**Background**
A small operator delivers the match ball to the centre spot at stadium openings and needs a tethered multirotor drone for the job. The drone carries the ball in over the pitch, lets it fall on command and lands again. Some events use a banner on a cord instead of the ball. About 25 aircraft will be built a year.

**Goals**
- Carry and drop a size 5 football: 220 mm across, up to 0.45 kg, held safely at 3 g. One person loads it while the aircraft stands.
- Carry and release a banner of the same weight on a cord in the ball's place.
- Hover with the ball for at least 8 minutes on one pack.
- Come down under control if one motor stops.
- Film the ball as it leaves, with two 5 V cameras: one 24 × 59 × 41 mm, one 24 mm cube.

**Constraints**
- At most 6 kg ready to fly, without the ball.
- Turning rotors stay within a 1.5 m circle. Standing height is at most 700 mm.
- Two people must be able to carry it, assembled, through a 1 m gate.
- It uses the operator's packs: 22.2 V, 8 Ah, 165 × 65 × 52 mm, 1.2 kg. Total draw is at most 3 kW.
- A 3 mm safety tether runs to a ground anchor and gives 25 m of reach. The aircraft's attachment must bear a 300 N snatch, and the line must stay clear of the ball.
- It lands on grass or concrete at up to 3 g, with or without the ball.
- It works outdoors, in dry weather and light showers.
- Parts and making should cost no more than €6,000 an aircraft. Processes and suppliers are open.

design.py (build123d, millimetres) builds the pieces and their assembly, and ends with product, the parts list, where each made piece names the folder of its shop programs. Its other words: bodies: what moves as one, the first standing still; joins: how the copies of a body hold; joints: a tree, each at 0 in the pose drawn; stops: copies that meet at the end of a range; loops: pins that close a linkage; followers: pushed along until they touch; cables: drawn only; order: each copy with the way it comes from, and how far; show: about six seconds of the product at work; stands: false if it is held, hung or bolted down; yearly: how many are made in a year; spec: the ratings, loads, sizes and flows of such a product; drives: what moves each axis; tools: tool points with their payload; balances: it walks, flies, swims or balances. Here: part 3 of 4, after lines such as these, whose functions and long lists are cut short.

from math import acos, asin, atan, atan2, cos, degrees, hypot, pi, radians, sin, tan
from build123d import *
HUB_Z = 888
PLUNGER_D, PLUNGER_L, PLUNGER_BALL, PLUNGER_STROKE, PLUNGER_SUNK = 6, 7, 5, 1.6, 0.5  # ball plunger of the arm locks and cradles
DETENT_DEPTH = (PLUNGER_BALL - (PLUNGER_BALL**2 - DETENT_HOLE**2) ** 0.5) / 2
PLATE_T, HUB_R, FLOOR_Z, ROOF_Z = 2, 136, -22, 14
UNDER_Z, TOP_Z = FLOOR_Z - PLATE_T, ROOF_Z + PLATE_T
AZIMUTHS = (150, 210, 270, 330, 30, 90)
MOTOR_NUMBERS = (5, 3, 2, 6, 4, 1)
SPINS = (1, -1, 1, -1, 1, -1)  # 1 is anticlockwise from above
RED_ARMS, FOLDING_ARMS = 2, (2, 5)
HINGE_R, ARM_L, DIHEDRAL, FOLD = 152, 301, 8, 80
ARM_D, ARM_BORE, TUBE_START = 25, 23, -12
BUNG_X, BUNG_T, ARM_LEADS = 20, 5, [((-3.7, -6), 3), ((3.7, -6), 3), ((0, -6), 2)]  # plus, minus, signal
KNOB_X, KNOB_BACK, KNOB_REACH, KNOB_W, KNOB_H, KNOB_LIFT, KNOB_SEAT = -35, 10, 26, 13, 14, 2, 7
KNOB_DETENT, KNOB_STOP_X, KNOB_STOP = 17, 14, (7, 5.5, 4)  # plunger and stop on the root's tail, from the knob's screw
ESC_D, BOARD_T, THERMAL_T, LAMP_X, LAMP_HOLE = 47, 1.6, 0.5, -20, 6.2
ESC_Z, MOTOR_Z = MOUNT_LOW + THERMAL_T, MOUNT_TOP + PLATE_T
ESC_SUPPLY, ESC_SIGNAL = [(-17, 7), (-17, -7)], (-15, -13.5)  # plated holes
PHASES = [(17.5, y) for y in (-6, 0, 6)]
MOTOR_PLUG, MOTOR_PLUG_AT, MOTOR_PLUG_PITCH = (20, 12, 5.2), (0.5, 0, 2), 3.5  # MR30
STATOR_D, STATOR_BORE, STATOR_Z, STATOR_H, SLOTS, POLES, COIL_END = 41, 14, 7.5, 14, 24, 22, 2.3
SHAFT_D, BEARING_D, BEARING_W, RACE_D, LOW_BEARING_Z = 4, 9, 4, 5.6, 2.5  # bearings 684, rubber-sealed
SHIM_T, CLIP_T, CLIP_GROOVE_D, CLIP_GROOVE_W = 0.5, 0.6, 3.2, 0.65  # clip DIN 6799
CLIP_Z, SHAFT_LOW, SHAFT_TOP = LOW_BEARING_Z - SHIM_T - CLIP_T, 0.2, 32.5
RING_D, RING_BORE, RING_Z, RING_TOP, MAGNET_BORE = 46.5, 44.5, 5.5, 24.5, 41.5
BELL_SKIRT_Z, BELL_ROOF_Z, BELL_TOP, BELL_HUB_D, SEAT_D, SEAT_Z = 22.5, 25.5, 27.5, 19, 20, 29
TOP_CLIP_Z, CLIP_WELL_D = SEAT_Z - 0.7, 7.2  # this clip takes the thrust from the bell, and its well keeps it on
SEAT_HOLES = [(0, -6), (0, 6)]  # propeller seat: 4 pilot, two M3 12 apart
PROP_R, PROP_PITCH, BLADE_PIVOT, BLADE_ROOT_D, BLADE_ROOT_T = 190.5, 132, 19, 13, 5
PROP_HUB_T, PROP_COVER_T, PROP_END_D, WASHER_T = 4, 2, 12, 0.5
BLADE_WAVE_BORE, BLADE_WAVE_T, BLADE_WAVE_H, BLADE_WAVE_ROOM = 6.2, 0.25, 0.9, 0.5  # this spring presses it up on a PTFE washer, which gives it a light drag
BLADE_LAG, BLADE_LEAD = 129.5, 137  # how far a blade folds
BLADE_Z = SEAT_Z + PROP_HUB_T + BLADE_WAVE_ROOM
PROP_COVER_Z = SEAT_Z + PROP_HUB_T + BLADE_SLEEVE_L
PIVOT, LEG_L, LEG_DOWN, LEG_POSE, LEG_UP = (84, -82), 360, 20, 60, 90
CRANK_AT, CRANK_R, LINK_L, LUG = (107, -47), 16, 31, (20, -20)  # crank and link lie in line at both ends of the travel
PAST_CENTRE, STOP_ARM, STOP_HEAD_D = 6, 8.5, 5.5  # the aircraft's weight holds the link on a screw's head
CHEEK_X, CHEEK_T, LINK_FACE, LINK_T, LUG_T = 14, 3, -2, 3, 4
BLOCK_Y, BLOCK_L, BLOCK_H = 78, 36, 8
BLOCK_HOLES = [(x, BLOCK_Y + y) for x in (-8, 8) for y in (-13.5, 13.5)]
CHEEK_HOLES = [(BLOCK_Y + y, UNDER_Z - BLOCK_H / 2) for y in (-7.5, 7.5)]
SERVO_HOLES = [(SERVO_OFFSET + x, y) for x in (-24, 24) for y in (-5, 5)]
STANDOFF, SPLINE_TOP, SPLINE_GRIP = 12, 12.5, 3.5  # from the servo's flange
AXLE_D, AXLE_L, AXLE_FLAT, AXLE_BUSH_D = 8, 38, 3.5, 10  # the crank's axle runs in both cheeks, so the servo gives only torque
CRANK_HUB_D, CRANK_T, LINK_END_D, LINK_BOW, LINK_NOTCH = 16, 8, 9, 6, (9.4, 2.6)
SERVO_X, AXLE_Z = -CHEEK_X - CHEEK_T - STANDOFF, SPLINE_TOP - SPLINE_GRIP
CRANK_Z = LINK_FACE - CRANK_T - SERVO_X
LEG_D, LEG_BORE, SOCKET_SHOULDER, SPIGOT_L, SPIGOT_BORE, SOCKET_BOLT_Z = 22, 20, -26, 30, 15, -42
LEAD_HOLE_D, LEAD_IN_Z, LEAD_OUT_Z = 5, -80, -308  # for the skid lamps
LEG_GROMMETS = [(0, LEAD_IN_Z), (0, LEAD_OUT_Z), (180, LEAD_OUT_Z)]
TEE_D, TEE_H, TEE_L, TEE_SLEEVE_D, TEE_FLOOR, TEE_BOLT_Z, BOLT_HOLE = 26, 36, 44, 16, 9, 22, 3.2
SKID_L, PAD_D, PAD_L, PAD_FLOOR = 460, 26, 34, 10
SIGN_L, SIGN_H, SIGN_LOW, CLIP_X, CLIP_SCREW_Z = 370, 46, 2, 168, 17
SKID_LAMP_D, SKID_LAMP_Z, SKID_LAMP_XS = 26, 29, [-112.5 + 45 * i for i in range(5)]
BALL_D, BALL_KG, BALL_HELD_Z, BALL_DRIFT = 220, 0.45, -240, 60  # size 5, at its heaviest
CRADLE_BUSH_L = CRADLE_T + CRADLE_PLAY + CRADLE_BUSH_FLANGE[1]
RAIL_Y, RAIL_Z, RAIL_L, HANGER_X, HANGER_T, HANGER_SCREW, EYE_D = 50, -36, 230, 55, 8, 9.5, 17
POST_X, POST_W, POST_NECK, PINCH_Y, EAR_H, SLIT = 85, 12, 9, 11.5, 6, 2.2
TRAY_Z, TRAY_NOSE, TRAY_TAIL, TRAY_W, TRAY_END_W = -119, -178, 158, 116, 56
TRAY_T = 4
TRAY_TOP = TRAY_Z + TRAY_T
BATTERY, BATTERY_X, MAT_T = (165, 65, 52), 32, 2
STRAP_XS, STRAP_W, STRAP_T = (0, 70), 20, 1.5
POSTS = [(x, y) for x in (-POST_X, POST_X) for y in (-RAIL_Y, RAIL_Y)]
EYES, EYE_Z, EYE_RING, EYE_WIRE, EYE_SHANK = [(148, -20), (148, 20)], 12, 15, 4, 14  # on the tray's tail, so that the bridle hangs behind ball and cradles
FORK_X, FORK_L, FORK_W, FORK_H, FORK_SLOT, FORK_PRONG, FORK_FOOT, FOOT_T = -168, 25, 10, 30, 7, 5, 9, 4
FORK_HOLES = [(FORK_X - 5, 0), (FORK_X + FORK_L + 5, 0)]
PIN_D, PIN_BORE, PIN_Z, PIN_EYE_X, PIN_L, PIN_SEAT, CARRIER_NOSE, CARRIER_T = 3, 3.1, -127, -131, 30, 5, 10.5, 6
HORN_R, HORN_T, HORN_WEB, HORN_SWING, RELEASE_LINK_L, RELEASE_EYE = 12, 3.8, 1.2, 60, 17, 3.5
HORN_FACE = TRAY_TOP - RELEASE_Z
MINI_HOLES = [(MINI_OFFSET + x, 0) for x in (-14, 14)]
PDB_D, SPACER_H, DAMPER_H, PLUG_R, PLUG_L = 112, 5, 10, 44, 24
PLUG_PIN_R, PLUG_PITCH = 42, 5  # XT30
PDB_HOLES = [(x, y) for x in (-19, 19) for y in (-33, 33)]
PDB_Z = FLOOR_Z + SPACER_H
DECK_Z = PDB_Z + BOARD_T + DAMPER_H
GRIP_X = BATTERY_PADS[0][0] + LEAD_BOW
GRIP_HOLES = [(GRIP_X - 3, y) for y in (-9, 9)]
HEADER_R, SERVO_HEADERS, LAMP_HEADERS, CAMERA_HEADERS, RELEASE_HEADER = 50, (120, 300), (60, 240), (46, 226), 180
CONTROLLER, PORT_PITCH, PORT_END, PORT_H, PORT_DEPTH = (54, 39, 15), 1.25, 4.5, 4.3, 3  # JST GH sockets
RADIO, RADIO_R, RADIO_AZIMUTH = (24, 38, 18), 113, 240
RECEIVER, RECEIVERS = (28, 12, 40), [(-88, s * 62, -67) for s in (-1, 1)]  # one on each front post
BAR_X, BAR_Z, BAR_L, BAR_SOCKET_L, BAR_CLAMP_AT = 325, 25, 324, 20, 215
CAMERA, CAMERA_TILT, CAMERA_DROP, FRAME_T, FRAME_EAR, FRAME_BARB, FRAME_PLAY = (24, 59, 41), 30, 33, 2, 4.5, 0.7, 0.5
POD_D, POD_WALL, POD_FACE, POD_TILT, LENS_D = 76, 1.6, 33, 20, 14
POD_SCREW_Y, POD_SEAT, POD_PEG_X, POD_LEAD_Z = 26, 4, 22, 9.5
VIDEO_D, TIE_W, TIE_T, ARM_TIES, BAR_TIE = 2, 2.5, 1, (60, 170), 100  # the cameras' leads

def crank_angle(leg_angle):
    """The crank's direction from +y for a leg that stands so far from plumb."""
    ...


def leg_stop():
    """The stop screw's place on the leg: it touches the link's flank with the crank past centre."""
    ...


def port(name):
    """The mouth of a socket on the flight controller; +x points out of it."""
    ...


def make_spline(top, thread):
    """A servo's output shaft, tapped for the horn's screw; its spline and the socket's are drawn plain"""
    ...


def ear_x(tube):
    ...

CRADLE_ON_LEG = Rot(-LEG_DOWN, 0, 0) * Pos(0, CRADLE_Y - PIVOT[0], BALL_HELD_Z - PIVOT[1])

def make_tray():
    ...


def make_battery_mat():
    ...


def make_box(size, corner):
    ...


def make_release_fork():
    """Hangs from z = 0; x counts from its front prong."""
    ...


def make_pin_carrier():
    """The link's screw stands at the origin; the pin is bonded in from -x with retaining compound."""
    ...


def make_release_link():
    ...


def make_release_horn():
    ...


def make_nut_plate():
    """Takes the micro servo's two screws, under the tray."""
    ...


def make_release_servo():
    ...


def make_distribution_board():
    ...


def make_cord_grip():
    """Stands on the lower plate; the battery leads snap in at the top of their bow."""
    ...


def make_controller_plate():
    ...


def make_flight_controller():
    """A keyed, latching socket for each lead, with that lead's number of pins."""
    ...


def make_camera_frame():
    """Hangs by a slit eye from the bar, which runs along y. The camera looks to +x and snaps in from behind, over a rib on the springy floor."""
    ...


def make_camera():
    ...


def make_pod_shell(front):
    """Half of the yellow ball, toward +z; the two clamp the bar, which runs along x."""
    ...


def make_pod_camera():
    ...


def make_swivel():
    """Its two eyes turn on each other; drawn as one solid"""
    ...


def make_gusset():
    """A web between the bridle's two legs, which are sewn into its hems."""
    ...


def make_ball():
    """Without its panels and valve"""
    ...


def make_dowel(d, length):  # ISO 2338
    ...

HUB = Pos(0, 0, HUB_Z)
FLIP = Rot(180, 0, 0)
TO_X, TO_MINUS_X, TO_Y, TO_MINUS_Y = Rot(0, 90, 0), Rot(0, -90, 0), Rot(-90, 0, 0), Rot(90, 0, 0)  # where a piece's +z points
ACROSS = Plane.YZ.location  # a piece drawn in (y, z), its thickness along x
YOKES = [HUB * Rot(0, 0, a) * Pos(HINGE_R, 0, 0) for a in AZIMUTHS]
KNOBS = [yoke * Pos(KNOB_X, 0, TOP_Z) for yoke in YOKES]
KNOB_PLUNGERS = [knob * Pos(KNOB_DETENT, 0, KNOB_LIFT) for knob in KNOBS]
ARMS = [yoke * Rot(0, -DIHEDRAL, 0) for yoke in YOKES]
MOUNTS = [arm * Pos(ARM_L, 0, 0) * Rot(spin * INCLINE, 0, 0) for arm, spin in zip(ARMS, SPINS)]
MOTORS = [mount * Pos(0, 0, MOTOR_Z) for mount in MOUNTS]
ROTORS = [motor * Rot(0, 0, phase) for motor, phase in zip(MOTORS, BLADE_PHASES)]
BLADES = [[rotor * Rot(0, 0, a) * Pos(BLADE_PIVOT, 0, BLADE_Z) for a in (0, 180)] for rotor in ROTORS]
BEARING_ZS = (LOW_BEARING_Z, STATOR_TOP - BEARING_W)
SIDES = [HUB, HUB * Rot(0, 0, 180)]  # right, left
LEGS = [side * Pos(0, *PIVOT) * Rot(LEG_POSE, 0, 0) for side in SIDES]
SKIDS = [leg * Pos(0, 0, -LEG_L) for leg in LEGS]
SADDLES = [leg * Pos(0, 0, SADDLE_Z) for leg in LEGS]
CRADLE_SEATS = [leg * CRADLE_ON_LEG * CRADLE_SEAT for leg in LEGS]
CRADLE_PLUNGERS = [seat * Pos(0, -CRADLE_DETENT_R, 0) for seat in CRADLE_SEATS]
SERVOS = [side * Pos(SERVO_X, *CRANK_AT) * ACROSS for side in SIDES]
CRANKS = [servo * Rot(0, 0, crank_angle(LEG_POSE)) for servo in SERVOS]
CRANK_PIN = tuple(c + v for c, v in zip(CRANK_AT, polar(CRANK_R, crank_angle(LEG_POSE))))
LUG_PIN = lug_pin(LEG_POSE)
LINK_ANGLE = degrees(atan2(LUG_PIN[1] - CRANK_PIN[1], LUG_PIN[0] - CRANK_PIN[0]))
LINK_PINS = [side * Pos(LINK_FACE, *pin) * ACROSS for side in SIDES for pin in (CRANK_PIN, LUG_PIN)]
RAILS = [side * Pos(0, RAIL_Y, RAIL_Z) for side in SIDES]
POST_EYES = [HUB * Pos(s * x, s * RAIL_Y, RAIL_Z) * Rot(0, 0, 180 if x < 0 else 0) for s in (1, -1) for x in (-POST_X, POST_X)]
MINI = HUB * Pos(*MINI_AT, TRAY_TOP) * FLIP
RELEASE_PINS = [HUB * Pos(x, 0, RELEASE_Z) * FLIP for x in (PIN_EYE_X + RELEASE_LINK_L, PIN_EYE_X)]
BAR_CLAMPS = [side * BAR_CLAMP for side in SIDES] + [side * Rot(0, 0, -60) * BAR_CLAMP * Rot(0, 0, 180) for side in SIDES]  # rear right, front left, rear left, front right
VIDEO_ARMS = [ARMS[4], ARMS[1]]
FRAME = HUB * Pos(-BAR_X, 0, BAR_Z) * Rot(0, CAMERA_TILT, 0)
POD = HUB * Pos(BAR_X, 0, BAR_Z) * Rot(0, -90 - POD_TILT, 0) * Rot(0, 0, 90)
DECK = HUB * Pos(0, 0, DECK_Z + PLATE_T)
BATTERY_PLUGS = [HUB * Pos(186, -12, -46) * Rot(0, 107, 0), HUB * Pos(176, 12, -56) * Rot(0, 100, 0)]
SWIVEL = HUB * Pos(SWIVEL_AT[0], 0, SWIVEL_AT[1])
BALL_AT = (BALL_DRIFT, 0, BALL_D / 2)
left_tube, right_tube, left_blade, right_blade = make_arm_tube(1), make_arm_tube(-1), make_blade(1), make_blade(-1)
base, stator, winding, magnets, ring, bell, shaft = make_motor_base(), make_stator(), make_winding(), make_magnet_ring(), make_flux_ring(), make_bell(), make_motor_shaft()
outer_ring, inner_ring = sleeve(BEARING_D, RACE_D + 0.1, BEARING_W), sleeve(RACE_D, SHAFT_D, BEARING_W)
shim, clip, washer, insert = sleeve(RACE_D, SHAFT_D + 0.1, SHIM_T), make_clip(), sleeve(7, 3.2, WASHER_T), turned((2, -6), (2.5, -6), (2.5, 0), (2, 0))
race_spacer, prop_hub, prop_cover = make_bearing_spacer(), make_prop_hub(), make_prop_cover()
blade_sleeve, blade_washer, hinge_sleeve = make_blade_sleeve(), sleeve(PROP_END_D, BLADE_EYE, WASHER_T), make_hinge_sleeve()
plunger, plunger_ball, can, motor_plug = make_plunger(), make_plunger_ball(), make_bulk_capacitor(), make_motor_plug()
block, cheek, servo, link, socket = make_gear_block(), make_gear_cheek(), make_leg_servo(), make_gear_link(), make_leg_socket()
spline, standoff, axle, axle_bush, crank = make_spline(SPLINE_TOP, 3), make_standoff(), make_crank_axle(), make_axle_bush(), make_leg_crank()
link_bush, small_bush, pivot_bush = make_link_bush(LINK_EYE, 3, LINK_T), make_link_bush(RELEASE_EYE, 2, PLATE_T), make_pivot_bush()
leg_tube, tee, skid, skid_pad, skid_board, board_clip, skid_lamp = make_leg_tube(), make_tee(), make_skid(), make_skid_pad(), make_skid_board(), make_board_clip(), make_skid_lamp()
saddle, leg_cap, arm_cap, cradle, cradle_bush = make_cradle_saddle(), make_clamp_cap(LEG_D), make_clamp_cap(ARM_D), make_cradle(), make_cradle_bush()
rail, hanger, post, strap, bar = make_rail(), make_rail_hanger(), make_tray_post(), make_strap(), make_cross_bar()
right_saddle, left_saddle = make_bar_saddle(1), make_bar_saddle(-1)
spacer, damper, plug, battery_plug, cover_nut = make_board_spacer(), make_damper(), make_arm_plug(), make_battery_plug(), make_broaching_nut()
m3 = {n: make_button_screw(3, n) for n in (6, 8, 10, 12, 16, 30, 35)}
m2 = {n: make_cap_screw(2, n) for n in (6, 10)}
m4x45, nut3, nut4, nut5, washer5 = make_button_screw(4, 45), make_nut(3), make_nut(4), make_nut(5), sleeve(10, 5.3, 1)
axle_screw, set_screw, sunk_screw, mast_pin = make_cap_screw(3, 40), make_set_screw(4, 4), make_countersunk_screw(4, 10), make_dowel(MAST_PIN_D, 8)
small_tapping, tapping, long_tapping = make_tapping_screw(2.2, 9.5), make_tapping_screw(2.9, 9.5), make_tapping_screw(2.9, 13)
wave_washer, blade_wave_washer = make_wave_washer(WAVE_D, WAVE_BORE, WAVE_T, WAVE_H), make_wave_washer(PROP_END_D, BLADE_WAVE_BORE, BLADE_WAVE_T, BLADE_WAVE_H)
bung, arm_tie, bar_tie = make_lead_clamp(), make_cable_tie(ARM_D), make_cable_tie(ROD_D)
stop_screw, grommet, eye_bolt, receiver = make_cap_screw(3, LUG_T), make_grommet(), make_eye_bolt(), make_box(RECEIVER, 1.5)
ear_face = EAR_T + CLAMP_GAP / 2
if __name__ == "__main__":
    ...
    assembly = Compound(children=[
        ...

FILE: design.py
        *[at * Pos(0, 0, STATOR_Z) * stator for at in MOTORS],  # Stator
        *[at * Pos(0, 0, STATOR_Z) * winding for at in MOTORS],  # Winding
        *[at * Pos(0, 0, z) * outer_ring for at in MOTORS for z in BEARING_ZS],  # Bearing outer ring
        *[at * Pos(0, 0, z) * inner_ring for at in ROTORS for z in BEARING_ZS],  # Bearing inner ring
        *[at * Pos(0, 0, LOW_BEARING_Z + BEARING_W) * race_spacer for at in ROTORS],  # Bearing spacer
        *[at * shaft for at in ROTORS],  # Motor shaft
        *[at * Pos(0, 0, LOW_BEARING_Z - SHIM_T) * shim for at in ROTORS],  # Shaft washer
        *[at * Pos(0, 0, CLIP_Z) * clip for at in ROTORS],  # Shaft clip
        *[at * Pos(0, 0, TOP_CLIP_Z) * clip for at in ROTORS],  # Bell clip
        *[at * bell for at in ROTORS],  # Bell
        *[at * Pos(0, 0, RING_Z) * ring for at in ROTORS],  # Flux ring
        *[at * Pos(0, 0, STATOR_Z) * magnets for at in ROTORS],  # Magnet ring
        *[at * Pos(0, 0, SEAT_Z) * prop_hub for at in ROTORS],  # Propeller hub
        *[at * Pos(x, y, SEAT_Z + PROP_HUB_T) * m3[10] for at in ROTORS for x, y in SEAT_HOLES],  # Propeller screw
        *[at * left_blade for pair in BLADES[0::2] for at in pair],  # Blade CCW
        *[at * right_blade for pair in BLADES[1::2] for at in pair],  # Blade CW
        *[at * Pos(0, 0, -BLADE_WAVE_H) * blade_wave_washer for pair in BLADES for at in pair],  # Blade wave washer
        *[at * Pos(0, 0, BLADE_ROOT_T) * blade_washer for pair in BLADES for at in pair],  # Blade washer
        *[at * Pos(0, 0, -BLADE_WAVE_ROOM) * blade_sleeve for pair in BLADES for at in pair],  # Blade sleeve
        *[at * Pos(0, 0, PROP_COVER_Z) * prop_cover for at in ROTORS[:RED_ARMS]],  # Red propeller cover
        *[at * Pos(0, 0, PROP_COVER_Z) * prop_cover for at in ROTORS[RED_ARMS:]],  # Black propeller cover
        *[at * Pos(0, 0, PROP_COVER_Z + PROP_COVER_T - BLADE_Z) * m3[12] for pair in BLADES for at in pair],  # Blade bolt
        *[at * Pos(0, BLOCK_Y, UNDER_Z) * block for at in SIDES],  # Gear block
        *[at * Pos(x, y, FLOOR_Z) * m3[8] for at in SIDES for x, y in BLOCK_HOLES],  # Block screw
        *[at * Pos(x, 0, 0) * ACROSS * cheek for at in SIDES for x in (-CHEEK_X - CHEEK_T, CHEEK_X)],  # Gear cheek
        *[at * Pos(s * (CHEEK_X + CHEEK_T), y, z) * Rot(0, s * 90, 0) * m3[10] for at in SIDES for s in (-1, 1) for y, z in CHEEK_HOLES],  # Cheek screw
        *[at * servo for at in SERVOS],  # Leg servo
        *[at * spline for at in SERVOS],  # Leg servo shaft
        *[at * Pos(0, 0, AXLE_Z) * axle for at in CRANKS],  # Crank axle
        *[at * Pos(s * (CHEEK_X + CHEEK_T), *CRANK_AT) * Rot(0, s * 90, 0) * axle_bush for at in SIDES for s in (-1, 1)],  # Axle bush
        *[at * Pos(0, 0, AXLE_Z + AXLE_L) * axle_screw for at in CRANKS],  # Crank screw
        *[at * Pos(0, 0, CRANK_Z) * crank for at in CRANKS],  # Leg crank
        *[at * Pos(-AXLE_FLAT - 4, 0, CRANK_Z + CRANK_T / 2) * TO_MINUS_X * set_screw for at in CRANKS],  # Crank set screw
        *[at * Pos(x, y, 0) * standoff for at in SERVOS for x, y in SERVO_HOLES],  # Servo standoff
        *[at * Pos(x, y, -2.5) * FLIP * m3[8] for at in SERVOS for x, y in SERVO_HOLES],  # Servo screw
        *[at * Pos(x, y, STANDOFF + CHEEK_T) * m3[8] for at in SERVOS for x, y in SERVO_HOLES],  # Standoff screw
        *[at * Pos(0, 0, 0.15) * Rot(0, 0, LINK_ANGLE) * link for at in LINK_PINS[0::2]],  # Gear link
        *[at * link_bush for at in LINK_PINS],  # Link bush
        *[at * Pos(0, 0, LINK_T + 1.3) * m3[8] for at in LINK_PINS],  # Link screw
        *[at * Pos(-CHEEK_X, *PIVOT) * TO_X * pivot_bush for at in SIDES],  # Pivot bush
        *[at * Pos(CHEEK_X + CHEEK_T, *PIVOT) * TO_X * m4x45 for at in SIDES],  # Pivot bolt
        *[at * Pos(-CHEEK_X - CHEEK_T, *PIVOT) * TO_MINUS_X * nut4 for at in SIDES],  # Pivot nut
        *[at * socket for at in LEGS],  # Leg socket
        *[at * Pos(LINK_FACE, *leg_stop()) * TO_X * stop_screw for at in LEGS],  # Stop screw
        *[at * Rot(0, 0, a) * Pos(LEG_D / 2, 0, z) * TO_X * grommet for at in LEGS for a, z in LEG_GROMMETS],  # Leg grommet
        *[at * leg_tube for at in LEGS],  # Leg tube
        *[at * Pos(-LEG_D / 2, 0, SOCKET_BOLT_Z) * TO_MINUS_X * m3[30] for at in LEGS],  # Leg bolt
        *[at * Pos(-TEE_D / 2, 0, TEE_BOLT_Z) * TO_MINUS_X * m3[35] for at in SKIDS],  # Tee bolt
        *[at * Pos(r, 0, z) * TO_X * nut3 for at in LEGS for r, z in ((LEG_D / 2, SOCKET_BOLT_Z), (TEE_D / 2, TEE_BOLT_Z - LEG_L))],  # Leg nut
        *[at * tee for at in SKIDS],  # Tee
        *[at * TO_X * skid for at in SKIDS],  # Skid
        *[at * Pos(s * SKID_L / 2, 0, 0) * Rot(0, s * 90, 0) * skid_pad for at in SKIDS for s in (-1, 1)],  # Skid pad
        *[at * Pos(0, TEE_D / 2 + PLATE_T, 0) * TO_MINUS_Y * skid_board for at in SKIDS],  # Skid board
        *[at * Pos(x, 0, 0) * board_clip for at in SKIDS for x in (-CLIP_X, CLIP_X)],  # Board clip
        *[at * Pos(x, TEE_D / 2 + PLATE_T, CLIP_SCREW_Z) * TO_Y * m3[12] for at in SKIDS for x in (-CLIP_X, CLIP_X)],  # Clip screw
        *[at * Pos(x, TEE_D / 2 - 4, CLIP_SCREW_Z) * TO_MINUS_Y * nut3 for at in SKIDS for x in (-CLIP_X, CLIP_X)],  # Clip nut
        *[at * Pos(x, TEE_D / 2, SKID_LAMP_Z) * TO_MINUS_Y * skid_lamp for at in SKIDS for x in SKID_LAMP_XS],  # Skid lamp
        *[at * saddle for at in SADDLES],  # Cradle saddle
        *[at * leg_cap for at in SADDLES],  # Leg cap
        *[at * Pos(s * ear_x(LEG_D), ear_face, 0) * TO_Y * long_tapping for at in SADDLES for s in (-1, 1)],  # Saddle screw
        *[at * CRADLE_ON_LEG * cradle for at in LEGS],  # Cradle
        *[at * insert for at in CRADLE_SEATS],  # Cradle insert
        *[at * cradle_bush for at in CRADLE_SEATS],  # Cradle bush
        *[at * Pos(0, 0, CRADLE_BUSH_L) * sunk_screw for at in CRADLE_SEATS],  # Cradle screw
        *[at * plunger for at in CRADLE_PLUNGERS],  # Cradle plunger
        *[at * plunger_ball for at in CRADLE_PLUNGERS],  # Cradle plunger ball
        *[at * TO_X * rail for at in RAILS],  # Rail
        *[at * Pos(x - HANGER_T / 2, 0, 0) * ACROSS * hanger for at in RAILS for x in (-HANGER_X, HANGER_X)],  # Rail hanger
        *[at * Pos(x, y, FLOOR_Z - RAIL_Z) * m3[8] for at in RAILS for x in (-HANGER_X, HANGER_X) for y in (-HANGER_SCREW, HANGER_SCREW)],  # Hanger screw
        *[at * Pos(-HANGER_T / 2, 0, 0) * ACROSS * post for at in POST_EYES],  # Tray post
        *[at * Pos(0, PINCH_Y, -EAR_H) * FLIP * m3[12] for at in POST_EYES],  # Pinch screw
        HUB * Pos(0, 0, TRAY_Z) * make_tray(),  # Tray-1
        *[HUB * Pos(x, y, TRAY_Z) * FLIP * m3[10] for x, y in POSTS],  # Tray screw
        *[HUB * Pos(x, y, TRAY_Z) * FLIP * eye_bolt for x, y in EYES],  # Eye bolt
        *[HUB * Pos(x, y, TRAY_TOP) * washer5 for x, y in EYES],  # Eye washer
        *[HUB * Pos(x, y, TRAY_TOP + 1) * nut5 for x, y in EYES],  # Eye nut
        HUB * Pos(BATTERY_X, 0, TRAY_TOP) * make_battery_mat(),  # Battery mat-1
        HUB * Pos(BATTERY_X, 0, TRAY_TOP + MAT_T) * make_box(BATTERY, 4),  # Battery-1
        *[HUB * Pos(x, 0, TRAY_Z) * strap for x in STRAP_XS],  # Battery strap
        *[at * battery_plug for at in BATTERY_PLUGS[:1]],  # Red battery plug
        *[at * battery_plug for at in BATTERY_PLUGS[1:]],  # Black battery plug
        HUB * Pos(FORK_X, 0, TRAY_Z) * make_release_fork(),  # Release fork-1
        *[HUB * Pos(x, y, TRAY_TOP) * m3[8] for x, y in FORK_HOLES],  # Fork screw
        HUB * Pos(PIN_EYE_X, 0, PIN_Z) * make_pin_carrier(),  # Pin carrier-1
        HUB * Pos(PIN_EYE_X - CARRIER_NOSE + PIN_SEAT, 0, PIN_Z) * TO_MINUS_X * make_dowel(PIN_D, PIN_L),  # Release pin-1
        MINI * make_release_servo(),  # Release servo-1
        MINI * Rot(0, 0, 90 + HORN_SWING / 2) * make_release_horn(),  # Release horn-1
        MINI * make_spline(HORN_FACE - HORN_WEB, 2),  # Release servo shaft-1
        MINI * Pos(0, 0, HORN_FACE) * m2[6],  # Horn screw-1
        *[MINI * Pos(x, y, -2) * FLIP * m2[10] for x, y in MINI_HOLES],  # Release servo screw
        MINI * Pos(0, 0, TRAY_T) * make_nut_plate(),  # Nut plate-1
        RELEASE_PINS[1] * Pos(0, 0, 0.15) * make_release_link(),  # Release link-1
        *[at * small_bush for at in RELEASE_PINS],  # Release bush
        *[at * Pos(0, 0, PLATE_T + 1.3) * m2[6] for at in RELEASE_PINS],  # Release screw
        HUB * Pos(0, 0, PDB_Z) * make_distribution_board(),  # Distribution board-1
        *[HUB * Rot(0, 0, a) * Pos(PLUG_R, 0, PDB_Z + BOARD_T) * plug for a in AZIMUTHS],  # Arm plug
        *[HUB * Pos(x, y, FLOOR_Z) * spacer for x, y in PDB_HOLES],  # Board spacer
        *[HUB * Pos(x, y, UNDER_Z) * FLIP * m3[12] for x, y in PDB_HOLES],  # Board screw
        *[HUB * Pos(x, y, PDB_Z + BOARD_T) * damper for x, y in PDB_HOLES],  # Damper
        HUB * Pos(GRIP_X, 0, FLOOR_Z) * make_cord_grip(),  # Cord grip-1
        *[HUB * Pos(x, y, UNDER_Z) * FLIP * tapping for x, y in GRIP_HOLES],  # Grip screw
        HUB * Pos(0, 0, DECK_Z) * make_controller_plate(),  # Controller plate-1
        *[HUB * Pos(x, y, DECK_Z + PLATE_T) * m3[6] for x, y in PDB_HOLES],  # Damper screw
        DECK * make_flight_controller(),  # Flight controller-1
        HUB * Rot(0, 0, RADIO_AZIMUTH) * Pos(RADIO_R, 0, FLOOR_Z) * make_box(RADIO, 2),  # Telemetry radio-1
        HUB * Pos(RECEIVERS[0]) * Pos(0, 0, -RECEIVER[2] / 2) * receiver,  # Receiver-1
        HUB * Pos(RECEIVERS[1]) * Pos(0, 0, -RECEIVER[2] / 2) * receiver,  # Second receiver-1
        *[at * Pos(BAR_X, 0, BAR_Z) * Rot(0, -POD_TILT, 0) * TO_Y * bar for at in SIDES],  # Cross bar
        *[at * right_saddle for at in BAR_CLAMPS[:2]],  # Right bar saddle
        *[at * left_saddle for at in BAR_CLAMPS[2:]],  # Left bar saddle
        *[at * arm_cap for at in BAR_CLAMPS],  # Arm cap
        *[at * Pos(s * ear_x(ARM_D), ear_face, 0) * TO_Y * long_tapping for at in BAR_CLAMPS for s in (-1, 1)],  # Bar screw
        *[at * Pos(x, 0, 0) * Rot(180, 0, 0) * ACROSS * arm_tie for at in VIDEO_ARMS for x in ARM_TIES],  # Arm cable tie
        *[at * Pos(BAR_X, BAR_TIE, BAR_Z) * Rot(0, 180, 0) * TO_Y * bar_tie for at in SIDES],  # Bar cable tie
        FRAME * make_camera_frame(),  # Camera frame-1
        FRAME * Pos(-12, 0, FRAME_EAR) * long_tapping,  # Frame screw-1
        FRAME * Pos(0, 0, -CAMERA_DROP) * make_camera(),  # Camera-1
        POD * make_pod_shell(True),  # Pod front-1
        POD * FLIP * make_pod_shell(False),  # Pod back-1
        POD * Pos(0, 0, POD_FACE - 2.5) * make_pod_camera(),  # Pod camera-1
        *[POD * FLIP * Pos(0, s * POD_SCREW_Y, POD_SEAT) * long_tapping for s in (-1, 1)],  # Pod screw
        HUB * TO_MINUS_Y * make_gusset(),  # Bridle gusset-1
        SWIVEL * make_swivel(),  # Swivel-1
        Pos(BALL_AT) * make_ball(),  # Ball-1
    ])


# ---------------------------------------------------------------- product

X, Y, Z = (1, 0, 0), (0, 1, 0), (0, 0, 1)
NX, NY, NZ = (-1, 0, 0), (0, -1, 0), (0, 0, -1)
SIDE_NAMES = ("right", "left")
# The front and rear arms have the same hinge and lock, but fold only with the cross bars off, so they count as frame
ARM_BODIES = ["frame", "frame", "left arm", "frame", "frame", "right arm"]
ROTOR_NAMES = [f"rotor {n}" for n in MOTOR_NUMBERS]


def spot(place, point=(0, 0, 0)):
    return [round(v, 3) for v in (place * Pos(point)).position]


def way(place, direction):
    return [round(v, 5) for v in ((place * Pos(direction)).position - place.position).normalized()]


def copies(name, k, each=1):
    """The copies of a piece in the k-th set of so many."""
    return [f"{name}-{k * each + i + 1}" for i in range(each)]


def one(name, k=0):
    return f"{name}-{k + 1}"


def coloured(name, k, other="Black"):
    return one(f"Red {name}", k) if k < RED_ARMS else one(f"{other} {name}", k - RED_ARMS)


def handed(name, k, each=1):
    return copies(f"{name} {'CCW' if SPINS[k] > 0 else 'CW'}", k // 2, each)


def put(names, place=None, direction=Z, travel=30):
    names = [names] if isinstance(names, str) else names
    return {"put": names, "from": way(place, direction), "travel": travel} if place else {"put": names}


def group(name, *steps):
    return {"group": name, "steps": list(steps)}


def members(*groups):
    return [name for g in groups for step in g["steps"] for name in step.get("put", []) if name[0] != "@"]


def lead(d, colour, *stops):
    return {"d": d, "finish": f"{colour} rubber", "through": [[body, spot(place, point), way(place, direction)] for body, place, point, direction in stops]}


def cores(d, colours, *stops):
    """A lead of several cores, side by side."""
    points, across = lead(d, "black", *stops)["through"], Vector(way(stops[0][1], Y))
    sides = []
    for _, _, direction in points:
        across = (across - Vector(direction) * across.dot(Vector(direction))).normalized()
        sides.append(across * d)
    return [{"d": d, "finish": f"{colour} rubber", "through": [[body, [round(v, 3) for v in Vector(at) + side * (i - (len(colours) - 1) / 2)], direction] for (body, at, direction), side in zip(points, sides)]}
            for i, colour in enumerate(colours)]


def fixed(*stops, place=HUB):
    return [("frame", place, point, direction) for point, direction in stops]


def from_port(name):
    return "frame", DECK * port(name), (-PORT_DEPTH, 0, 0), X

def detent(name, on, place, plunger, ball, piece):
    """A plunger's ball slides in its body, and its spring presses it into a hole of the piece."""
    travel = [round(v - PLUNGER_SUNK - DETENT_DEPTH, 2) for v in (0, PLUNGER_STROKE)]
    bodies[name] = [ball]
    joints.append({"name": name, "type": "slide", "on": on, "moves": name, "at": spot(place, (0, 0, -PLUNGER_BALL / 2)), "axis": way(place, Z), "range": travel})
    stops.extend({"joint": name, "at": end, "between": [ball, plunger]} for end in travel)
    followers.append({"joint": name, "between": [ball, piece], "toward": 1})


def made(folder, material, finish, **more):
    return {"folder": folder, "material": material, "finish": finish, **more}


def bought(name, material, finish, grams, **more):
    return {"bought": name, "material": material, "finish": finish, "grams": grams, **more}


def tapped(d, start, end):
    return {"male": False, "d": d, "pitch": {2: 0.4, 3: 0.5, 5: 0.8}[d], "from": list(start), "to": list(end)}


CARBON, PHENOLIC = "carbon fibre", "phenolic laminate"
ALU, NYLON = "aluminium 6061-T6", "PA12"
WEAVE, BLACK, RED, WHITE = "#232427 plastic", "#1b1b1d plastic", "#d4232b plastic", "#f2f2f0 plastic"
BLACK_ALU, RED_ALU = "#1f1f22 anodised aluminium", "#d4232b anodised aluminium"
MOTOR_KIT = "frameless outrunner motor 4114, 24 slots 22 poles, 400 rpm/V, 22.2 V 500 W"
LEG_SERVO, MINI_SERVO = "metal-geared retract servo 40 x 20, 180 degrees, 7.4 V, 3 N m", "metal-geared micro servo 23 x 12, 7.4 V, 0.4 N m"
PLUNGER = "smooth-bodied ball plunger 6 x 7, ball 5, spring 7 to 13 N"
# Steel screws are class 10.9; those in tapped metal go in tight, with medium thread locker. Each rotor is balanced before its propeller goes on.
STANDARD = {
    "INSERT M4x6": ["Cradle insert"], "ISO2338 1.5x8": ["Mast pin"], "ISO2338 2x6": ["Mount dowel", "Foot dowel"], "ISO2338 3x30": ["Release pin"], "DIN6799 3.2": ["Shaft clip", "Bell clip"],
    "BEARING 684": ["Bearing outer ring", "Bearing inner ring"], "ISO7089 M3": ["Knob washer"], "ISO7089 M5": ["Eye washer"],
    "ISO4762 M2x6": ["Controller screw", "Release screw", "Horn screw"], "ISO4762 M2x10": ["Release servo screw"], "ISO4762 M3x4": ["Stop screw"], "ISO4762 M3x40": ["Crank screw"],
    "ISO4026 M4x4": ["Crank set screw"], "ISO10642 M4x10": ["Cradle screw"],
    "ISO7380 M2.5x8": ["Lower yoke screw", "Upper yoke screw"], "ISO7380 M2.5x22": ["Mount screw"],
    "ISO7380 M3x6": ["Cover screw", "Motor screw", "Damper screw"],
    "ISO7380 M3x8": ["Mast screw", "Block screw", "Link screw", "Fork screw", "Hanger screw", "Servo screw", "Standoff screw"],
    "ISO7380 M3x10": ["Propeller screw", "Cheek screw", "Tray screw"],
    "ISO7380 M3x12": ["Blade bolt", "Pinch screw", "Board screw", "Clip screw"], "ISO7380 M3x16": ["Knob screw"], "ISO7380 M3x30": ["Leg bolt"], "ISO7380 M3x35": ["Tee bolt"],
    "ISO7380 M4x45": ["Hinge bolt", "Pivot bolt"], "ISO10511 M4": ["Hinge nut", "Pivot nut"],
    "ISO10511 M3": ["Knob nut", "Leg nut", "Clip nut"], "ISO7040 M5": ["Eye nut"],
    "TAPPING 2.2x9.5": ["Antenna screw"], "TAPPING 2.9x9.5": ["Grip screw"], "TAPPING 2.9x13": ["Saddle screw", "Bar screw", "Frame screw", "Pod screw"],
}
pieces = {
    **{name: made(name.lower().replace(" ", "_"), CARBON, WEAVE) for name in ("Lower plate", "Tray", "Rail")},  # these bear the tether
    **{name: made(name.lower().replace(" ", "_"), PHENOLIC, WEAVE) for name in (
        "Upper plate", "Hub cover", "Motor plate", "Gear cheek", "Skid board", "Controller plate",
        "Arm tube CCW", "Arm tube CW", "Leg tube", "Skid", "Cross bar", "Mast")},
    **{name: made(name.lower().replace(" ", "_"), ALU, BLACK_ALU) for name in (
        "Mast foot", "Motor base", "Bell", "Propeller hub", "Gear block", "Gear link", "Rail hanger", "Tray post", "Release fork", "Release link", "Pin carrier", "Nut plate")},
    **{name: made(name.lower().replace(" ", "_"), NYLON, BLACK) for name in (
        "Antenna base", "Cord grip", "Tee", "Board clip", "Cradle saddle", "Leg cap", "Arm cap", "Right bar saddle", "Left bar saddle", "Camera frame")},
    **{f"{colour} {name}": made(name.replace(" ", "_"), material, finish)
       for name, material, finishes in (("yoke", ALU, (RED_ALU, BLACK_ALU)), ("propeller cover", ALU, (RED_ALU, BLACK_ALU)), ("arm root", NYLON, (RED, BLACK)), ("motor mount", NYLON, (RED, BLACK)))
       for colour, finish in zip(("Red", "Black"), finishes)},
    "Lock knob": made("lock_knob", ALU, RED_ALU),
    "Leg crank": made("leg_crank", ALU, RED_ALU),
    "Leg socket": made("leg_socket", ALU, RED_ALU),
    "Antenna dome": made("antenna_dome", NYLON, WHITE),
    "Pod front": made("pod_front", NYLON, "#f0c814 plastic"),
    "Pod back": made("pod_back", NYLON, "#f0c814 plastic"),
    "Heat sink": made("heat_sink", ALU, "#8d9196 anodised aluminium"),
    "Thermal pad": made("thermal_pad", "silicone", "grey rubber"),
    "Lead clamp": made("lead_clamp", "silicone", "black rubber"),
    "Battery mat": made("battery_mat", "foam", "black rubber"),
    "Speed controller": made("speed_controller", "FR4", "green plastic"),
    "Distribution board": made("distribution_board", "FR4", "green plastic"),
    "Motor shaft": made("motor_shaft", "stainless steel 420", "stainless steel"),
    "Flux ring": made("flux_ring", "mild steel S235", "black paint"),
    "Cradle": made("cradle", "aluminium 5052-H32", "white paint"),
    "Board spacer": made("board_spacer", "acetal (POM)", WHITE),
    **{name: made(name.lower().replace(" ", "_"), "stainless steel 303", "stainless steel") for name in ("Bearing spacer", "Link bush", "Pivot bush", "Release bush", "Hinge sleeve", "Blade sleeve", "Cradle bush")},
    **{name: {"bought": size} for size, names in STANDARD.items() for name in names},
    "Knob wave washer": bought("light wave spring washer 3.2 x 6.8 x 0.2, 60 N/mm", "spring steel", "blackened steel", 0.05, flexible=True),
    **{name: bought("cable tie 2.5 x 120", "PA6", BLACK, 0.3, flexible=True) for name in ("Arm cable tie", "Bar cable tie")},
    **{name: bought(PLUNGER, "stainless steel 303", "stainless steel", 0.6) for name in ("Lock plunger", "Cradle plunger")},
    **{name: bought(PLUNGER, "stainless steel 420", "stainless steel", 0.5) for name in ("Lock plunger ball", "Cradle plunger ball")},
    "Blade wave washer": bought("light wave spring washer 6.2 x 12 x 0.25, 42 N/mm", "stainless spring steel 301", "stainless steel", 0.16, flexible=True),
    "Blade washer": bought("PTFE thrust washer 6 x 12 x 0.5", "PTFE", WHITE, 0.1),
    "Bulk capacitor": bought("hybrid polymer capacitor 470 uF 35 V, 10 x 16, 5.8 A ripple, 125 C", "aluminium 3003-H14", "aluminium", 2),
    "Motor plug": bought("MR30 three-pole plug and socket, 30 A", "PA6", "#e8c020 plastic", 2.5),
    "Shaft washer": bought("shim washer 4 x 5.6 x 0.5", "stainless steel 304", "stainless steel", 0.05),  # its thickness is picked for 0.05 of end float
    "Stator": bought(MOTOR_KIT, "electrical steel M270-35A", "#3c5a48 paint", 52),
    "Winding": bought(MOTOR_KIT, "copper", "copper", 30),
    "Magnet ring": bought(MOTOR_KIT, "steel", "chrome", 18),
    "Blade CCW": bought("folding propeller blade 15 x 5.2, anticlockwise", "PA6-GF30", BLACK, 11),
    "Blade CW": bought("folding propeller blade 15 x 5.2, clockwise", "PA6-GF30", BLACK, 11),
    "Red lamp": bought("red LED 5 mm, 20 mA", "PC", "#ff4a1e plastic", 0.3),
    "Green lamp": bought("green LED 5 mm, 20 mA", "PC", "#22e05a plastic", 0.3),
    "Skid lamp": bought("white LED disc 26 mm, 7.4 V 0.3 W, self-adhesive", "PC", WHITE, 1.5),
    "Leg servo": bought(LEG_SERVO, "PA6-GF30", BLACK, 56),
    "Leg servo shaft": bought(LEG_SERVO, "steel", "steel", 2.5, threads=[tapped(3, (0, 0, SPLINE_TOP), (0, 0, SPLINE_TOP - 7))]),
    "Crank axle": bought("servo shaft 8 x 38 with flat, 25-tooth spline socket, bored for the horn's screw", "stainless steel 303", "stainless steel", 12),
    "Axle bush": bought("flanged polymer plain bush 8 x 10 x 4", "PA6-GF30", "#55575a plastic", 0.3),
    "Servo standoff": bought("hexagon spacer M3 x 12, tapped through", ALU, BLACK_ALU, 0.6, threads=[tapped(3, (0, 0, 0), (0, 0, STANDOFF))]),
    "Release servo": bought(MINI_SERVO, "PA6-GF30", "#77797c plastic", 13),
    "Release servo shaft": bought(MINI_SERVO, "steel", "steel", 1, threads=[tapped(2, (0, 0, HORN_FACE - HORN_WEB), (0, 0, HORN_FACE - HORN_WEB - 7))]),
    "Release horn": bought("aluminium micro servo horn, 20-tooth spline", ALU, "aluminium", 0.8, threads=[tapped(2, (HORN_R, 0, HORN_FACE), (HORN_R, 0, HORN_FACE - HORN_T))]),
    "Skid pad": bought("rubber skid end for 12 mm tube", "rubber", "#3a3c42 rubber", 11),
    "Damper": bought("rubber bobbin damper 8 x 10, M3 female both ends", "rubber", "#2f62c8 rubber", 1.5, threads=[tapped(3, (0, 0, 0), (0, 0, 4)), tapped(3, (0, 0, DAMPER_H), (0, 0, 5.4))]),
    "Battery": bought("lithium polymer battery pack 6S 22.2 V 8 Ah 25C, with protection board and thermistor", "PVC", "#d8b81c plastic", 1200),
    "Battery strap": bought("hook-and-loop battery strap 20 x 300", "fabric", BLACK, 5),
    "Red battery plug": bought("AS150 anti-spark plug and socket, 150 A, red", "PA6", RED, 14),
    "Black battery plug": bought("AS150 plug and socket, 150 A, black", "PA6", BLACK, 14),
    "Arm plug": bought("XT30PW socket with XT30 plug, 30 A", "PA6", "#e8c020 plastic", 2.5),
    "Flight controller": bought("flight controller with gyros, accelerometers and barometer, 5 V 2 W", "ABS", "#4a4d52 plastic", 45),
    "Satellite module": bought("satellite receiver and compass module, 5 V 0.3 W", "FR4", "#b9a27a plastic", 18),
    "Telemetry radio": bought("telemetry radio, 5 V 0.5 W", "ABS", WHITE, 18),
    "Receiver": bought("2.4 GHz control receiver, 5 V 0.3 W", "ABS", "#d9dbdc plastic", 14),
    "Second receiver": bought("868 MHz control receiver with its aerial inside, 5 V 0.3 W", "ABS", BLACK, 14),
    "Camera": bought("action camera, 5 V 2.5 W", "ABS", "#2b2c30 plastic", 74),
    "Pod camera": bought("cube camera, 5 V 1 W", "ABS", BLACK, 20),
    "Bridle gusset": bought("sewn nylon gusset of a ready-made two-leg bridle", "fabric", "#c8ecf2 plastic", 1.5),
    "Eye bolt": bought("collared eye bolt M5 x 14", "stainless steel 316", "stainless steel", 10, threads=[{**tapped(5, (0, 0, 0), (0, 0, -EYE_SHANK)), "male": True}]),
    "Leg grommet": bought("rubber grommet for a 5 mm hole", "rubber", "black rubber", 0.1),
    "Cover grommet": bought("rubber grommet for a 5 mm hole in 2 mm sheet, bore 2.5", "rubber", "black rubber", 0.1),
    "Cover nut": bought("broaching nut M3 for laminate, knurled shank, hole 4.2", "steel", "zinc steel", 0.3, threads=[tapped(3, (0, 0, -1.5), (0, 0, 1.5))]),
    "Swivel": bought("ball-bearing line swivel, 1000 N", "stainless steel 304", "#4a2028 paint", 14),
    "Ball": bought("size 5 football", "rubber", WHITE, 430, prop=True),
}

bodies, joins, joints, stops, loops, followers, drives, cables = {"frame": []}, [], [], [], [], [], [], []
arm_groups, propellers = [], []
CRANK_RANGE = [round(a - crank_angle(LEG_POSE), 1) for a in (crank_angle(LEG_DOWN) - PAST_CENTRE, crank_angle(LEG_UP))]  # down, the crank lies past centre on its stop and needs no current
STOP_CORNER = (KNOB_STOP_X, KNOB_W / 2 + KNOB_STOP[1])
KNOB_TURN = round(360 - degrees(atan2(STOP_CORNER[1], STOP_CORNER[0]) + asin(KNOB_W / 2 / hypot(*STOP_CORNER))), 1)  # from one side of the stop round to its other

# Rails and leads
#   22.2 V, 135 A at most: battery with its own protection, 8 AWG leads, AS150 plugs (the isolator), distribution board.
#   From there a 30 A fuse, an XT30 socket and a 16 AWG pair lead to each speed controller: 15 A rated, 22.5 A peak.
#   Each speed controller has its bulk capacitor, drives its motor through an MR30 plug, lights its lamp, and takes a two-core signal lead from the flight controller.
#   Its leads are soldered in before it goes on the heat sink, then threaded through tube and bung, and get their plugs last.
#   7.4 V, 5 A, right: fused regulator on the distribution board, for the right leg servo (3.6 A stalled) and that skid's lamps (0.2 A, behind their own fuse).
#   7.4 V, 5 A, left: a second one, for the left leg servo, that skid's lamps and the release servo (1 A stalled). Each has a latching Micro-Fit header.
#   5 V, 2 A: a third one, for the flight controller (0.7 A with both receivers, telemetry radio and satellite module), by a six-core JST GH lead with doubled supply cores; the other two bring it the pack's voltage and current, from a divider and a 200 A Hall sensor on the board.
#   A four-core GH lead brings the three servos' signals back to the board.
#   5 V, 1 A: a fused module, for the two cameras alone (0.7 A), each on a GH socket of the board.
#   No brakes, encoders or stop button: a radio channel cuts the motors.
#   The signal, camera and avionics leads have two to six cores and small plugs; each is drawn as one round cable, the compass's without its loop under the cover
for k, name in enumerate(ROTOR_NAMES):
    yoke_at, arm_at, mount_at, motor_at, rotor_at, body = YOKES[k], ARMS[k], MOUNTS[k], MOTORS[k], ROTORS[k], ARM_BODIES[k]
    tube, root_k, mount_k, lamp_k = handed("Arm tube", k)[0], coloured("arm root", k), coloured("motor mount", k), coloured("lamp", k, "Green")
    knob_k, plunger_k, ball_k, sleeve_k = (one(n, k) for n in ("Lock knob", "Lock plunger", "Lock plunger ball", "Hinge sleeve"))
    outer, inner = copies("Bearing outer ring", k, 2), copies("Bearing inner ring", k, 2)
    shaft_group = group(f"shaft {k}", put(one("Motor shaft", k)), put(one("Bell clip", k), rotor_at, NX, 8))
    bell_group = group(f"bell {k}", put(one("Bell", k)), put(f"@shaft {k}", rotor_at, Z, 35), put(one("Flux ring", k), rotor_at, NZ), put(one("Magnet ring", k), rotor_at, NZ))
    motor_group = group(
        f"motor {k}", put(one("Motor base", k)), put([outer[0], inner[0]], motor_at, NZ, 10), put(one("Bearing spacer", k), motor_at, Z, 20), put([outer[1], inner[1]], motor_at, Z, 10),
        put([one("Stator", k), one("Winding", k)], motor_at, Z, 20), put(f"@bell {k}", motor_at, Z, 35), put(one("Shaft washer", k), motor_at, NZ, 6),
        {"put": [one("Shaft clip", k)], "path": [[5.2 * v for v in way(rotor_at, NX)], [8 * v for v in way(rotor_at, NZ)]]},
        put(one("Motor plate", k), motor_at, NZ, 10), put(copies("Motor screw", k, 4), motor_at, NZ, 10))
    board_group = group(f"board {k}", put(one("Speed controller", k)), put(lamp_k, mount_at, NZ, 10), put(one("Bulk capacitor", k), mount_at, Z, 10), put(one("Motor plug", k), mount_at, Z, 10))
    sink_group = group(f"sink {k}", put(one("Heat sink", k)), put(one("Thermal pad", k), mount_at, Z, 5), put(f"@board {k}", mount_at, Z, 15), put(copies("Controller screw", k, 2), mount_at, Z, 10))
    arm_group = group(
        f"arm {k}", put(tube), put(mount_k, arm_at, X, 35), put(one("Mount dowel", k), mount_at, NZ, 10), put(f"@sink {k}", mount_at, NZ, 30),
        put(one("Lead clamp", k), arm_at, NX, 40), put(root_k, arm_at, NX, 35), put(sleeve_k, arm_at, Y, 35), put([plunger_k, ball_k], yoke_at, Z, 15),
        put(f"@motor {k}", mount_at, Z, 20), put(copies("Mount screw", k, 4), mount_at, Z, 45))
    waves, blades = copies("Blade wave washer", k, 2), handed("Blade", k, 2)
    propeller = group(
        f"propeller {k}", put(one("Propeller hub", k)), put(copies("Blade sleeve", k, 2), rotor_at, Z, 10), put(waves, rotor_at, Z, 10), put(blades, rotor_at, Z, 10), put(copies("Blade washer", k, 2), rotor_at, Z, 5),
        put(coloured("propeller cover", k), rotor_at, Z, 5), put(copies("Blade bolt", k, 2), rotor_at, Z, 15))
    arm_groups += [shaft_group, bell_group, motor_group, board_group, sink_group, arm_group]
    propellers += [put(one("Propeller hub", k), rotor_at, Z, 10), put(copies("Propeller screw", k, 2), rotor_at, Z, 15), *propeller["steps"][1:]]
    bodies[name] = [*(n for n in members(shaft_group, bell_group, propeller) if n not in blades), *inner, one("Bearing spacer", k), one("Shaft washer", k), one("Shaft clip", k), *copies("Propeller screw", k, 2)]
    bodies[f"knob {k + 1}"] = [knob_k]
    joins += [[one("Lead clamp", k), tube, "press"], [tube, root_k, "glue"], [tube, mount_k, "glue"], [one("Mount dowel", k), mount_k, "glue"], [lamp_k, one("Speed controller", k), "solder"],
              *[[ring_k, one("Motor base", k), "press"] for ring_k in outer], [one("Stator", k), one("Motor base", k), "glue"], [one("Motor shaft", k), one("Bell", k), "press"],
              [one("Flux ring", k), one("Bell", k), "glue"], [one("Magnet ring", k), one("Flux ring", k), "glue"], *[[one(n, k), one("Motor shaft", k), "snap"] for n in ("Shaft clip", "Bell clip")],
              [one("Bulk capacitor", k), one("Speed controller", k), "solder"], [plunger_k, root_k, "glue"], [one("Arm plug", k), "Distribution board-1", "solder"], [one("Cover nut", k), "Upper plate-1", "press"]]
    joints.append({"name": f"lock {k + 1}", "type": "hinge", "on": "frame", "moves": f"knob {k + 1}", "at": spot(KNOBS[k]), "axis": Z, "range": [0, KNOB_TURN], "holds_by": [ball_k, knob_k]})
    stops += [{"joint": f"lock {k + 1}", "at": end, "between": [knob_k, root_k]} for end in (0, KNOB_TURN)]
    if k in FOLDING_ARMS:
        bodies[body] = [n for n in members(motor_group, board_group, sink_group, arm_group) if n not in (*bodies[name], ball_k, sleeve_k)]
        joints.append({"name": f"{body} fold", "type": "hinge", "on": "frame", "moves": body, "at": spot(yoke_at), "axis": way(yoke_at, Y), "range": [0, FOLD],
                       "after": {f"lock {k + 1}": 180, f"{body.split()[0]} crank": CRANK_RANGE[0]}, "holds_by": [knob_k, root_k]})
        stops += [{"joint": f"{body} fold", "at": 0, "between": [root_k, coloured("yoke", k)]}, {"joint": f"{body} fold", "at": FOLD, "between": [root_k, coloured("yoke", k)]}]
    detent(f"lock ball {k + 1}", body, KNOB_PLUNGERS[k], plunger_k, ball_k, knob_k)
    joints.append({"name": name, "type": "hinge", "on": body, "moves": name, "at": spot(motor_at), "axis": way(motor_at, Z)})
    for i, blade in enumerate(blades):
        fold = f"blade {MOTOR_NUMBERS[k]}{'ab'[i]}"
        bodies[fold] = [blade]
        joints.append({"name": fold, "type": "hinge", "on": name, "moves": fold, "at": spot(BLADES[k][i]), "axis": way(rotor_at, (0, 0, SPINS[k])), "range": [-BLADE_LAG, BLADE_LEAD], "holds_by": [waves[i], blade]})
        stops += [{"joint": fold, "at": -BLADE_LAG, "between": [blade, one("Propeller hub", k)]}, {"joint": fold, "at": BLADE_LEAD, "between": [blade, coloured("propeller cover", k)]}]
    # 400 rpm/V gives 0.024 N m per A: 15 A rated, 22.5 A peak; 7,000 rpm under load
    drives.append({"joint": name, "by": [one("Stator", k), one("Magnet ring", k)], "rated": 0.36, "peak": 0.54, "speed": 42000, "brake": False})

    # The leads bow up in the hub, which is their slack, and pass under the hinge's sleeve; plus and minus change sides in the tube.
    board_top, (plug_x, _, plug_z) = ESC_Z + BOARD_T, MOTOR_PLUG_AT
    hinge_ways = [[("frame", yoke_at, (-56, y, -2), X), ("frame", yoke_at, (-28, y, z), X), (body, arm_at, (8, y, z), X), (body, arm_at, (BUNG_X + BUNG_T, y, z), X)] for (y, z), _ in ARM_LEADS]
    for colour, (x, y), hinge_way, s in zip(("red", "black"), ESC_SUPPLY, hinge_ways, (-1, 1)):
        cables.append(lead(ARM_LEADS[0][1], colour, ("frame", yoke_at, (PLUG_R + PLUG_L - HINGE_R, s * PLUG_PITCH / 2, PDB_Z + BOARD_T + 2.6), X), *hinge_way, (body, arm_at, (ARM_L / 2, 0, 1 - 3 * s), X),
                           (body, mount_at, (-70, y, board_top + 9.5), X), (body, mount_at, (x - 9.5, y, board_top + 9.5), X), (body, mount_at, (x, y, board_top), NZ)))
    for (x, y), pin in zip(PHASES, (-MOTOR_PLUG_PITCH, 0, MOTOR_PLUG_PITCH)):
        near, far = plug_x + MOTOR_PLUG[0] / 2, plug_x - MOTOR_PLUG[0] / 2
        cables += [lead(2.3, "black", (body, mount_at, (x, y, board_top), Z), (body, mount_at, (near, pin, plug_z), (near - x, pin - y, 0))),
                   lead(2.3, "black", (body, mount_at, (far, pin, plug_z), NX), (body, motor_at, (far - 8, pin, 0), Z), (body, motor_at, (far - 8, pin, STATOR_Z - 1.6), Z))]
    cables.append(lead(ARM_LEADS[2][1], "#e06a1e", from_port(f"motor {MOTOR_NUMBERS[k]}"), *hinge_ways[2], (body, arm_at, (ARM_L / 2, -5, -6), X), (body, mount_at, (-27, -7.5, -3), X),
                       (body, mount_at, (-19.5, -9.9, -3.3), (1, -0.75, 0)), (body, mount_at, (*ESC_SIGNAL, board_top + 1), (1, -0.8, -0.1))))

PDB_TOP = PDB_Z + BOARD_T
SERVO_CORES, LAMP_CORES = ("#5a3420", "red", "#e06a1e"), ("black", "red")


def from_header(azimuth):
    """A lead's way from a header on the distribution board, over and down through the lower plate's window."""
    return fixed(((HEADER_R, 0, PDB_TOP), Z), ((HEADER_R, 0, 1), Z), ((HEADER_R + 13, 0, 12), X), ((HEADER_R + 26, 0, 1), NZ), ((HEADER_R + 26, 0, -28), NZ), place=HUB * Rot(0, 0, azimuth))


leg_groups, gear_steps = [], []
for k, side in enumerate(SIDE_NAMES):
    at, leg_at, leg = SIDES[k], LEGS[k], f"{side} leg"
    cheeks, cheek_screws, bushes, link_screws = copies("Gear cheek", k, 2), copies("Cheek screw", k, 4), copies("Link bush", k, 2), copies("Link screw", k, 2)
    leg_bolts, leg_nuts, clips, pads = [one("Leg bolt", k), one("Tee bolt", k)], copies("Leg nut", k, 2), copies("Board clip", k, 2), copies("Skid pad", k, 2)
    grommets, axle_bushes, seat = copies("Leg grommet", k, 3), copies("Axle bush", k, 2), CRADLE_SEATS[k]
    cradle_k, plunger_k, ball_k = (one(n, k) for n in ("Cradle", "Cradle plunger", "Cradle plunger ball"))
    skid_group = group(f"{side} skid", put(one("Tee", k)), put(one("Skid", k), leg_at, X, 260), put(clips[0], leg_at, NX, 70), put(clips[1], leg_at, X, 70), put(pads[0], leg_at, NX), put(pads[1], leg_at, X))
    sign_group = group(f"{side} board", put(one("Skid board", k)), put(copies("Skid lamp", k, 5), leg_at, NY, 10))
    leg_group = group(
        leg, put(one("Leg tube", k)), put(one("Leg socket", k), leg_at, Z, 40), put(one("Stop screw", k), leg_at, X, 15),
        put(grommets[:2], leg_at, X, 10), put(grommets[2], leg_at, NX, 10), put(f"@{side} skid", leg_at, NZ, 40), put(leg_bolts, leg_at, NX, 40), put(leg_nuts, leg_at, X, 10),
        put(f"@{side} board", leg_at, Y, 20), put(copies("Clip screw", k, 2), leg_at, Y, 15), put(copies("Clip nut", k, 2), leg_at, NY, 10),
        put(one("Cradle saddle", k), leg_at, NY, 20), put(one("Leg cap", k), leg_at, Y, 20), put(copies("Saddle screw", k, 2), leg_at, Y, 20),
        put(one("Cradle insert", k), seat, Z, 10), put([plunger_k, ball_k], seat, Z, 10), put(cradle_k, seat, Z, 20), put(one("Cradle bush", k), seat, Z, 10), put(one("Cradle screw", k), seat, Z, 15))
    # The servo's screws are tightened last, when the axle has centred it.
    servo_group = group(
        f"{side} servo", put(cheeks[0]), put(axle_bushes[0], at, NX, 8), put(copies("Servo standoff", k, 4), at, NX, 10), put(copies("Standoff screw", k, 4), at, X, 12),
        put([one("Leg servo", k), one("Leg servo shaft", k)], at, NX, 25), put(copies("Servo screw", k, 4), at, NX, 40), put(one("Crank axle", k), at, X, 15), put(one("Crank screw", k), at, X, 45),
        put(one("Leg crank", k), at, X, 35), put(one("Crank set screw", k), CRANKS[k], NX, 8))
    leg_groups += [skid_group, sign_group, leg_group, servo_group, group(f"{side} cheek", put(cheeks[1]), put(axle_bushes[1], at, X, 8))]
    gear_steps += [put(f"@{side} servo", at, NZ, 80), put(cheek_screws[:2], at, NX, 15), put(f"@{leg}", leg_at, NZ, 60), put(one("Pivot bush", k), at, X, 35), put(one("Gear link", k), at, X, 6),
                   put(bushes, at, X, 6), put(link_screws, at, X, 10), put(f"@{side} cheek", at, X, 10), put(cheek_screws[2:], at, X, 15), put(one("Pivot bolt", k), at, X, 50), put(one("Pivot nut", k), at, NX, 10)]
    bodies[leg] = [*(n for n in members(skid_group, sign_group, leg_group) if n not in (cradle_k, ball_k)), bushes[1], link_screws[1]]
    bodies[f"{side} cradle"] = [cradle_k]
    bodies[f"{side} crank"] = [*(one(n, k) for n in ("Leg servo shaft", "Crank axle", "Crank screw", "Leg crank", "Crank set screw")), bushes[0], link_screws[0]]
    bodies[f"{side} link"] = [one("Gear link", k)]
    # The cradle's insert is melted in, the grommets hook behind the tube's wall, and the lamps are self-adhesive: "press" and "glue"
    joins += [[one("Leg tube", k), one("Leg socket", k), "glue"], [one("Leg tube", k), one("Tee", k), "glue"], [one("Skid", k), one("Tee", k), "glue"],
              *[[n, one("Leg tube", k), "press"] for n in grommets], *[[one("Skid", k), n, "glue"] for n in clips + pads], *[[n, one("Skid board", k), "glue"] for n in copies("Skid lamp", k, 5)],
              *[[one(n, k), one("Leg tube", k), "clamp"] for n in ("Cradle saddle", "Leg cap")], [one("Cradle insert", k), one("Cradle saddle", k), "press"], [plunger_k, one("Cradle saddle", k), "glue"],
              *[[n, cheek_k, "press"] for n, cheek_k in zip(axle_bushes, cheeks)], *[[one("Rail", k), n, "glue"] for n in copies("Rail hanger", k, 2)], *[[n, one("Rail", k), "clamp"] for n in copies("Tray post", k, 2)]]
    joints += [{"name": f"{side} crank", "type": "hinge", "on": "frame", "moves": f"{side} crank", "at": spot(at, (0, *CRANK_AT)), "axis": way(at, X), "range": CRANK_RANGE},
               {"name": f"{side} link", "type": "hinge", "on": f"{side} crank", "moves": f"{side} link", "at": spot(at, (0, *CRANK_PIN)), "axis": way(at, X)},
               {"name": leg, "type": "hinge", "on": "frame", "moves": leg, "at": spot(leg_at), "axis": way(at, X), "range": [LEG_DOWN - LEG_POSE, LEG_UP - LEG_POSE]},
               {"name": f"{side} cradle", "type": "hinge", "on": leg, "moves": f"{side} cradle", "at": spot(seat), "axis": way(seat, Z), "after": {f"{side} crank": CRANK_RANGE[0]}, "holds_by": [ball_k, cradle_k]}]
    detent(f"{side} cradle ball", leg, CRADLE_PLUNGERS[k], plunger_k, ball_k, cradle_k)
    stops.append({"joint": f"{side} crank", "at": CRANK_RANGE[0], "between": [one("Gear link", k), one("Stop screw", k)]})
    loops.append({"between": [f"{side} link", leg], "at": spot(at, (0, *LUG_PIN)), "axis": way(at, X)})
    drives.append({"joint": f"{side} crank", "by": [one("Leg servo", k), one("Leg servo shaft", k)], "rated": 1.2, "peak": 3, "speed": 350, "brake": False})
    cables += cores(1.3, SERVO_CORES, *from_header(SERVO_HEADERS[k]), *fixed(((-56, 69, -42), (-1, 0.3, -0.2)), ((-76, 90, -47), Y), ((SERVO_X - 29.5, *CRANK_AT), X), place=at))
    lamp_y, lamp_z, lamp_r = TEE_D / 2 - 1, SKID_LAMP_Z - LEG_L, SKID_LAMP_D / 2
    cables += cores(0.9, LAMP_CORES, *from_header(LAMP_HEADERS[k]), *fixed(((34, 84, -88), (0, 0.6, -1)), place=at), (leg, leg_at, (LEG_D / 2 + 2, 0, LEAD_IN_Z), NX), (leg, leg_at, (0, 0, LEAD_IN_Z - 14), NZ),
                    (leg, leg_at, (0, 0, LEAD_OUT_Z + 13), NZ), (leg, leg_at, (LEG_D / 2 + 2, 0, LEAD_OUT_Z + 0.7), X), (leg, leg_at, (SKID_LAMP_XS[3] + 3, lamp_y, lamp_z + lamp_r), (0, 0.5, -1)))
    cables += cores(0.9, LAMP_CORES, (leg, leg_at, (-LEG_D / 2 - 2, 0, LEAD_OUT_Z - 0.7), X), (leg, leg_at, (LEG_D / 2 + 2, 0, LEAD_OUT_Z - 0.7), X), (leg, leg_at, (SKID_LAMP_XS[3], lamp_y, lamp_z + lamp_r), (0, 0.5, -1)))
    for core, x in zip(cables[-2:], (-0.5, 0.5)):
        core["through"].insert(0, [leg, spot(leg_at, (SKID_LAMP_XS[2] + x, lamp_y, lamp_z + lamp_r)), way(leg_at, (0, -0.5, 1))])
    cables += [lead(0.9, colour, (leg, leg_at, (SKID_LAMP_XS[i] + lamp_r, lamp_y + 0.5, lamp_z + z), X), (leg, leg_at, (SKID_LAMP_XS[i + 1] - lamp_r, lamp_y + 0.5, lamp_z + z), X))
               for i in (0, 1, 3) for colour, z in zip(LAMP_CORES, (-0.5, 0.5))]

# Sling release, for a banner or other load that hangs in the ball's place
bodies |= {"release horn": ["Release servo shaft-1", "Release horn-1", "Horn screw-1", "Release bush-1", "Release screw-1"], "release link": ["Release link-1"], "release pin": ["Pin carrier-1", "Release pin-1", "Release bush-2", "Release screw-2"], "ball": ["Ball-1"]}
FALL = Vector(0, 0, HUB_Z + BALL_HELD_Z) - Vector(BALL_AT)
joints += [{"name": "release", "type": "hinge", "on": "frame", "moves": "release horn", "at": spot(MINI), "axis": Z, "range": [0, HORN_SWING]},
           {"name": "release link", "type": "hinge", "on": "release horn", "moves": "release link", "at": spot(RELEASE_PINS[0]), "axis": Z},
           {"name": "release pin", "type": "slide", "on": "frame", "moves": "release pin", "at": spot(HUB, (FORK_X + 18, 0, PIN_Z)), "axis": X, "range": [0, HORN_R]},
           {"name": "ball", "type": "slide", "on": "frame", "moves": "ball", "at": BALL_AT, "axis": list(FALL.normalized()), "range": [0, round(FALL.length, 1)], "loose": True}]
loops.append({"between": ["release link", "release pin"], "at": spot(RELEASE_PINS[1]), "axis": Z})
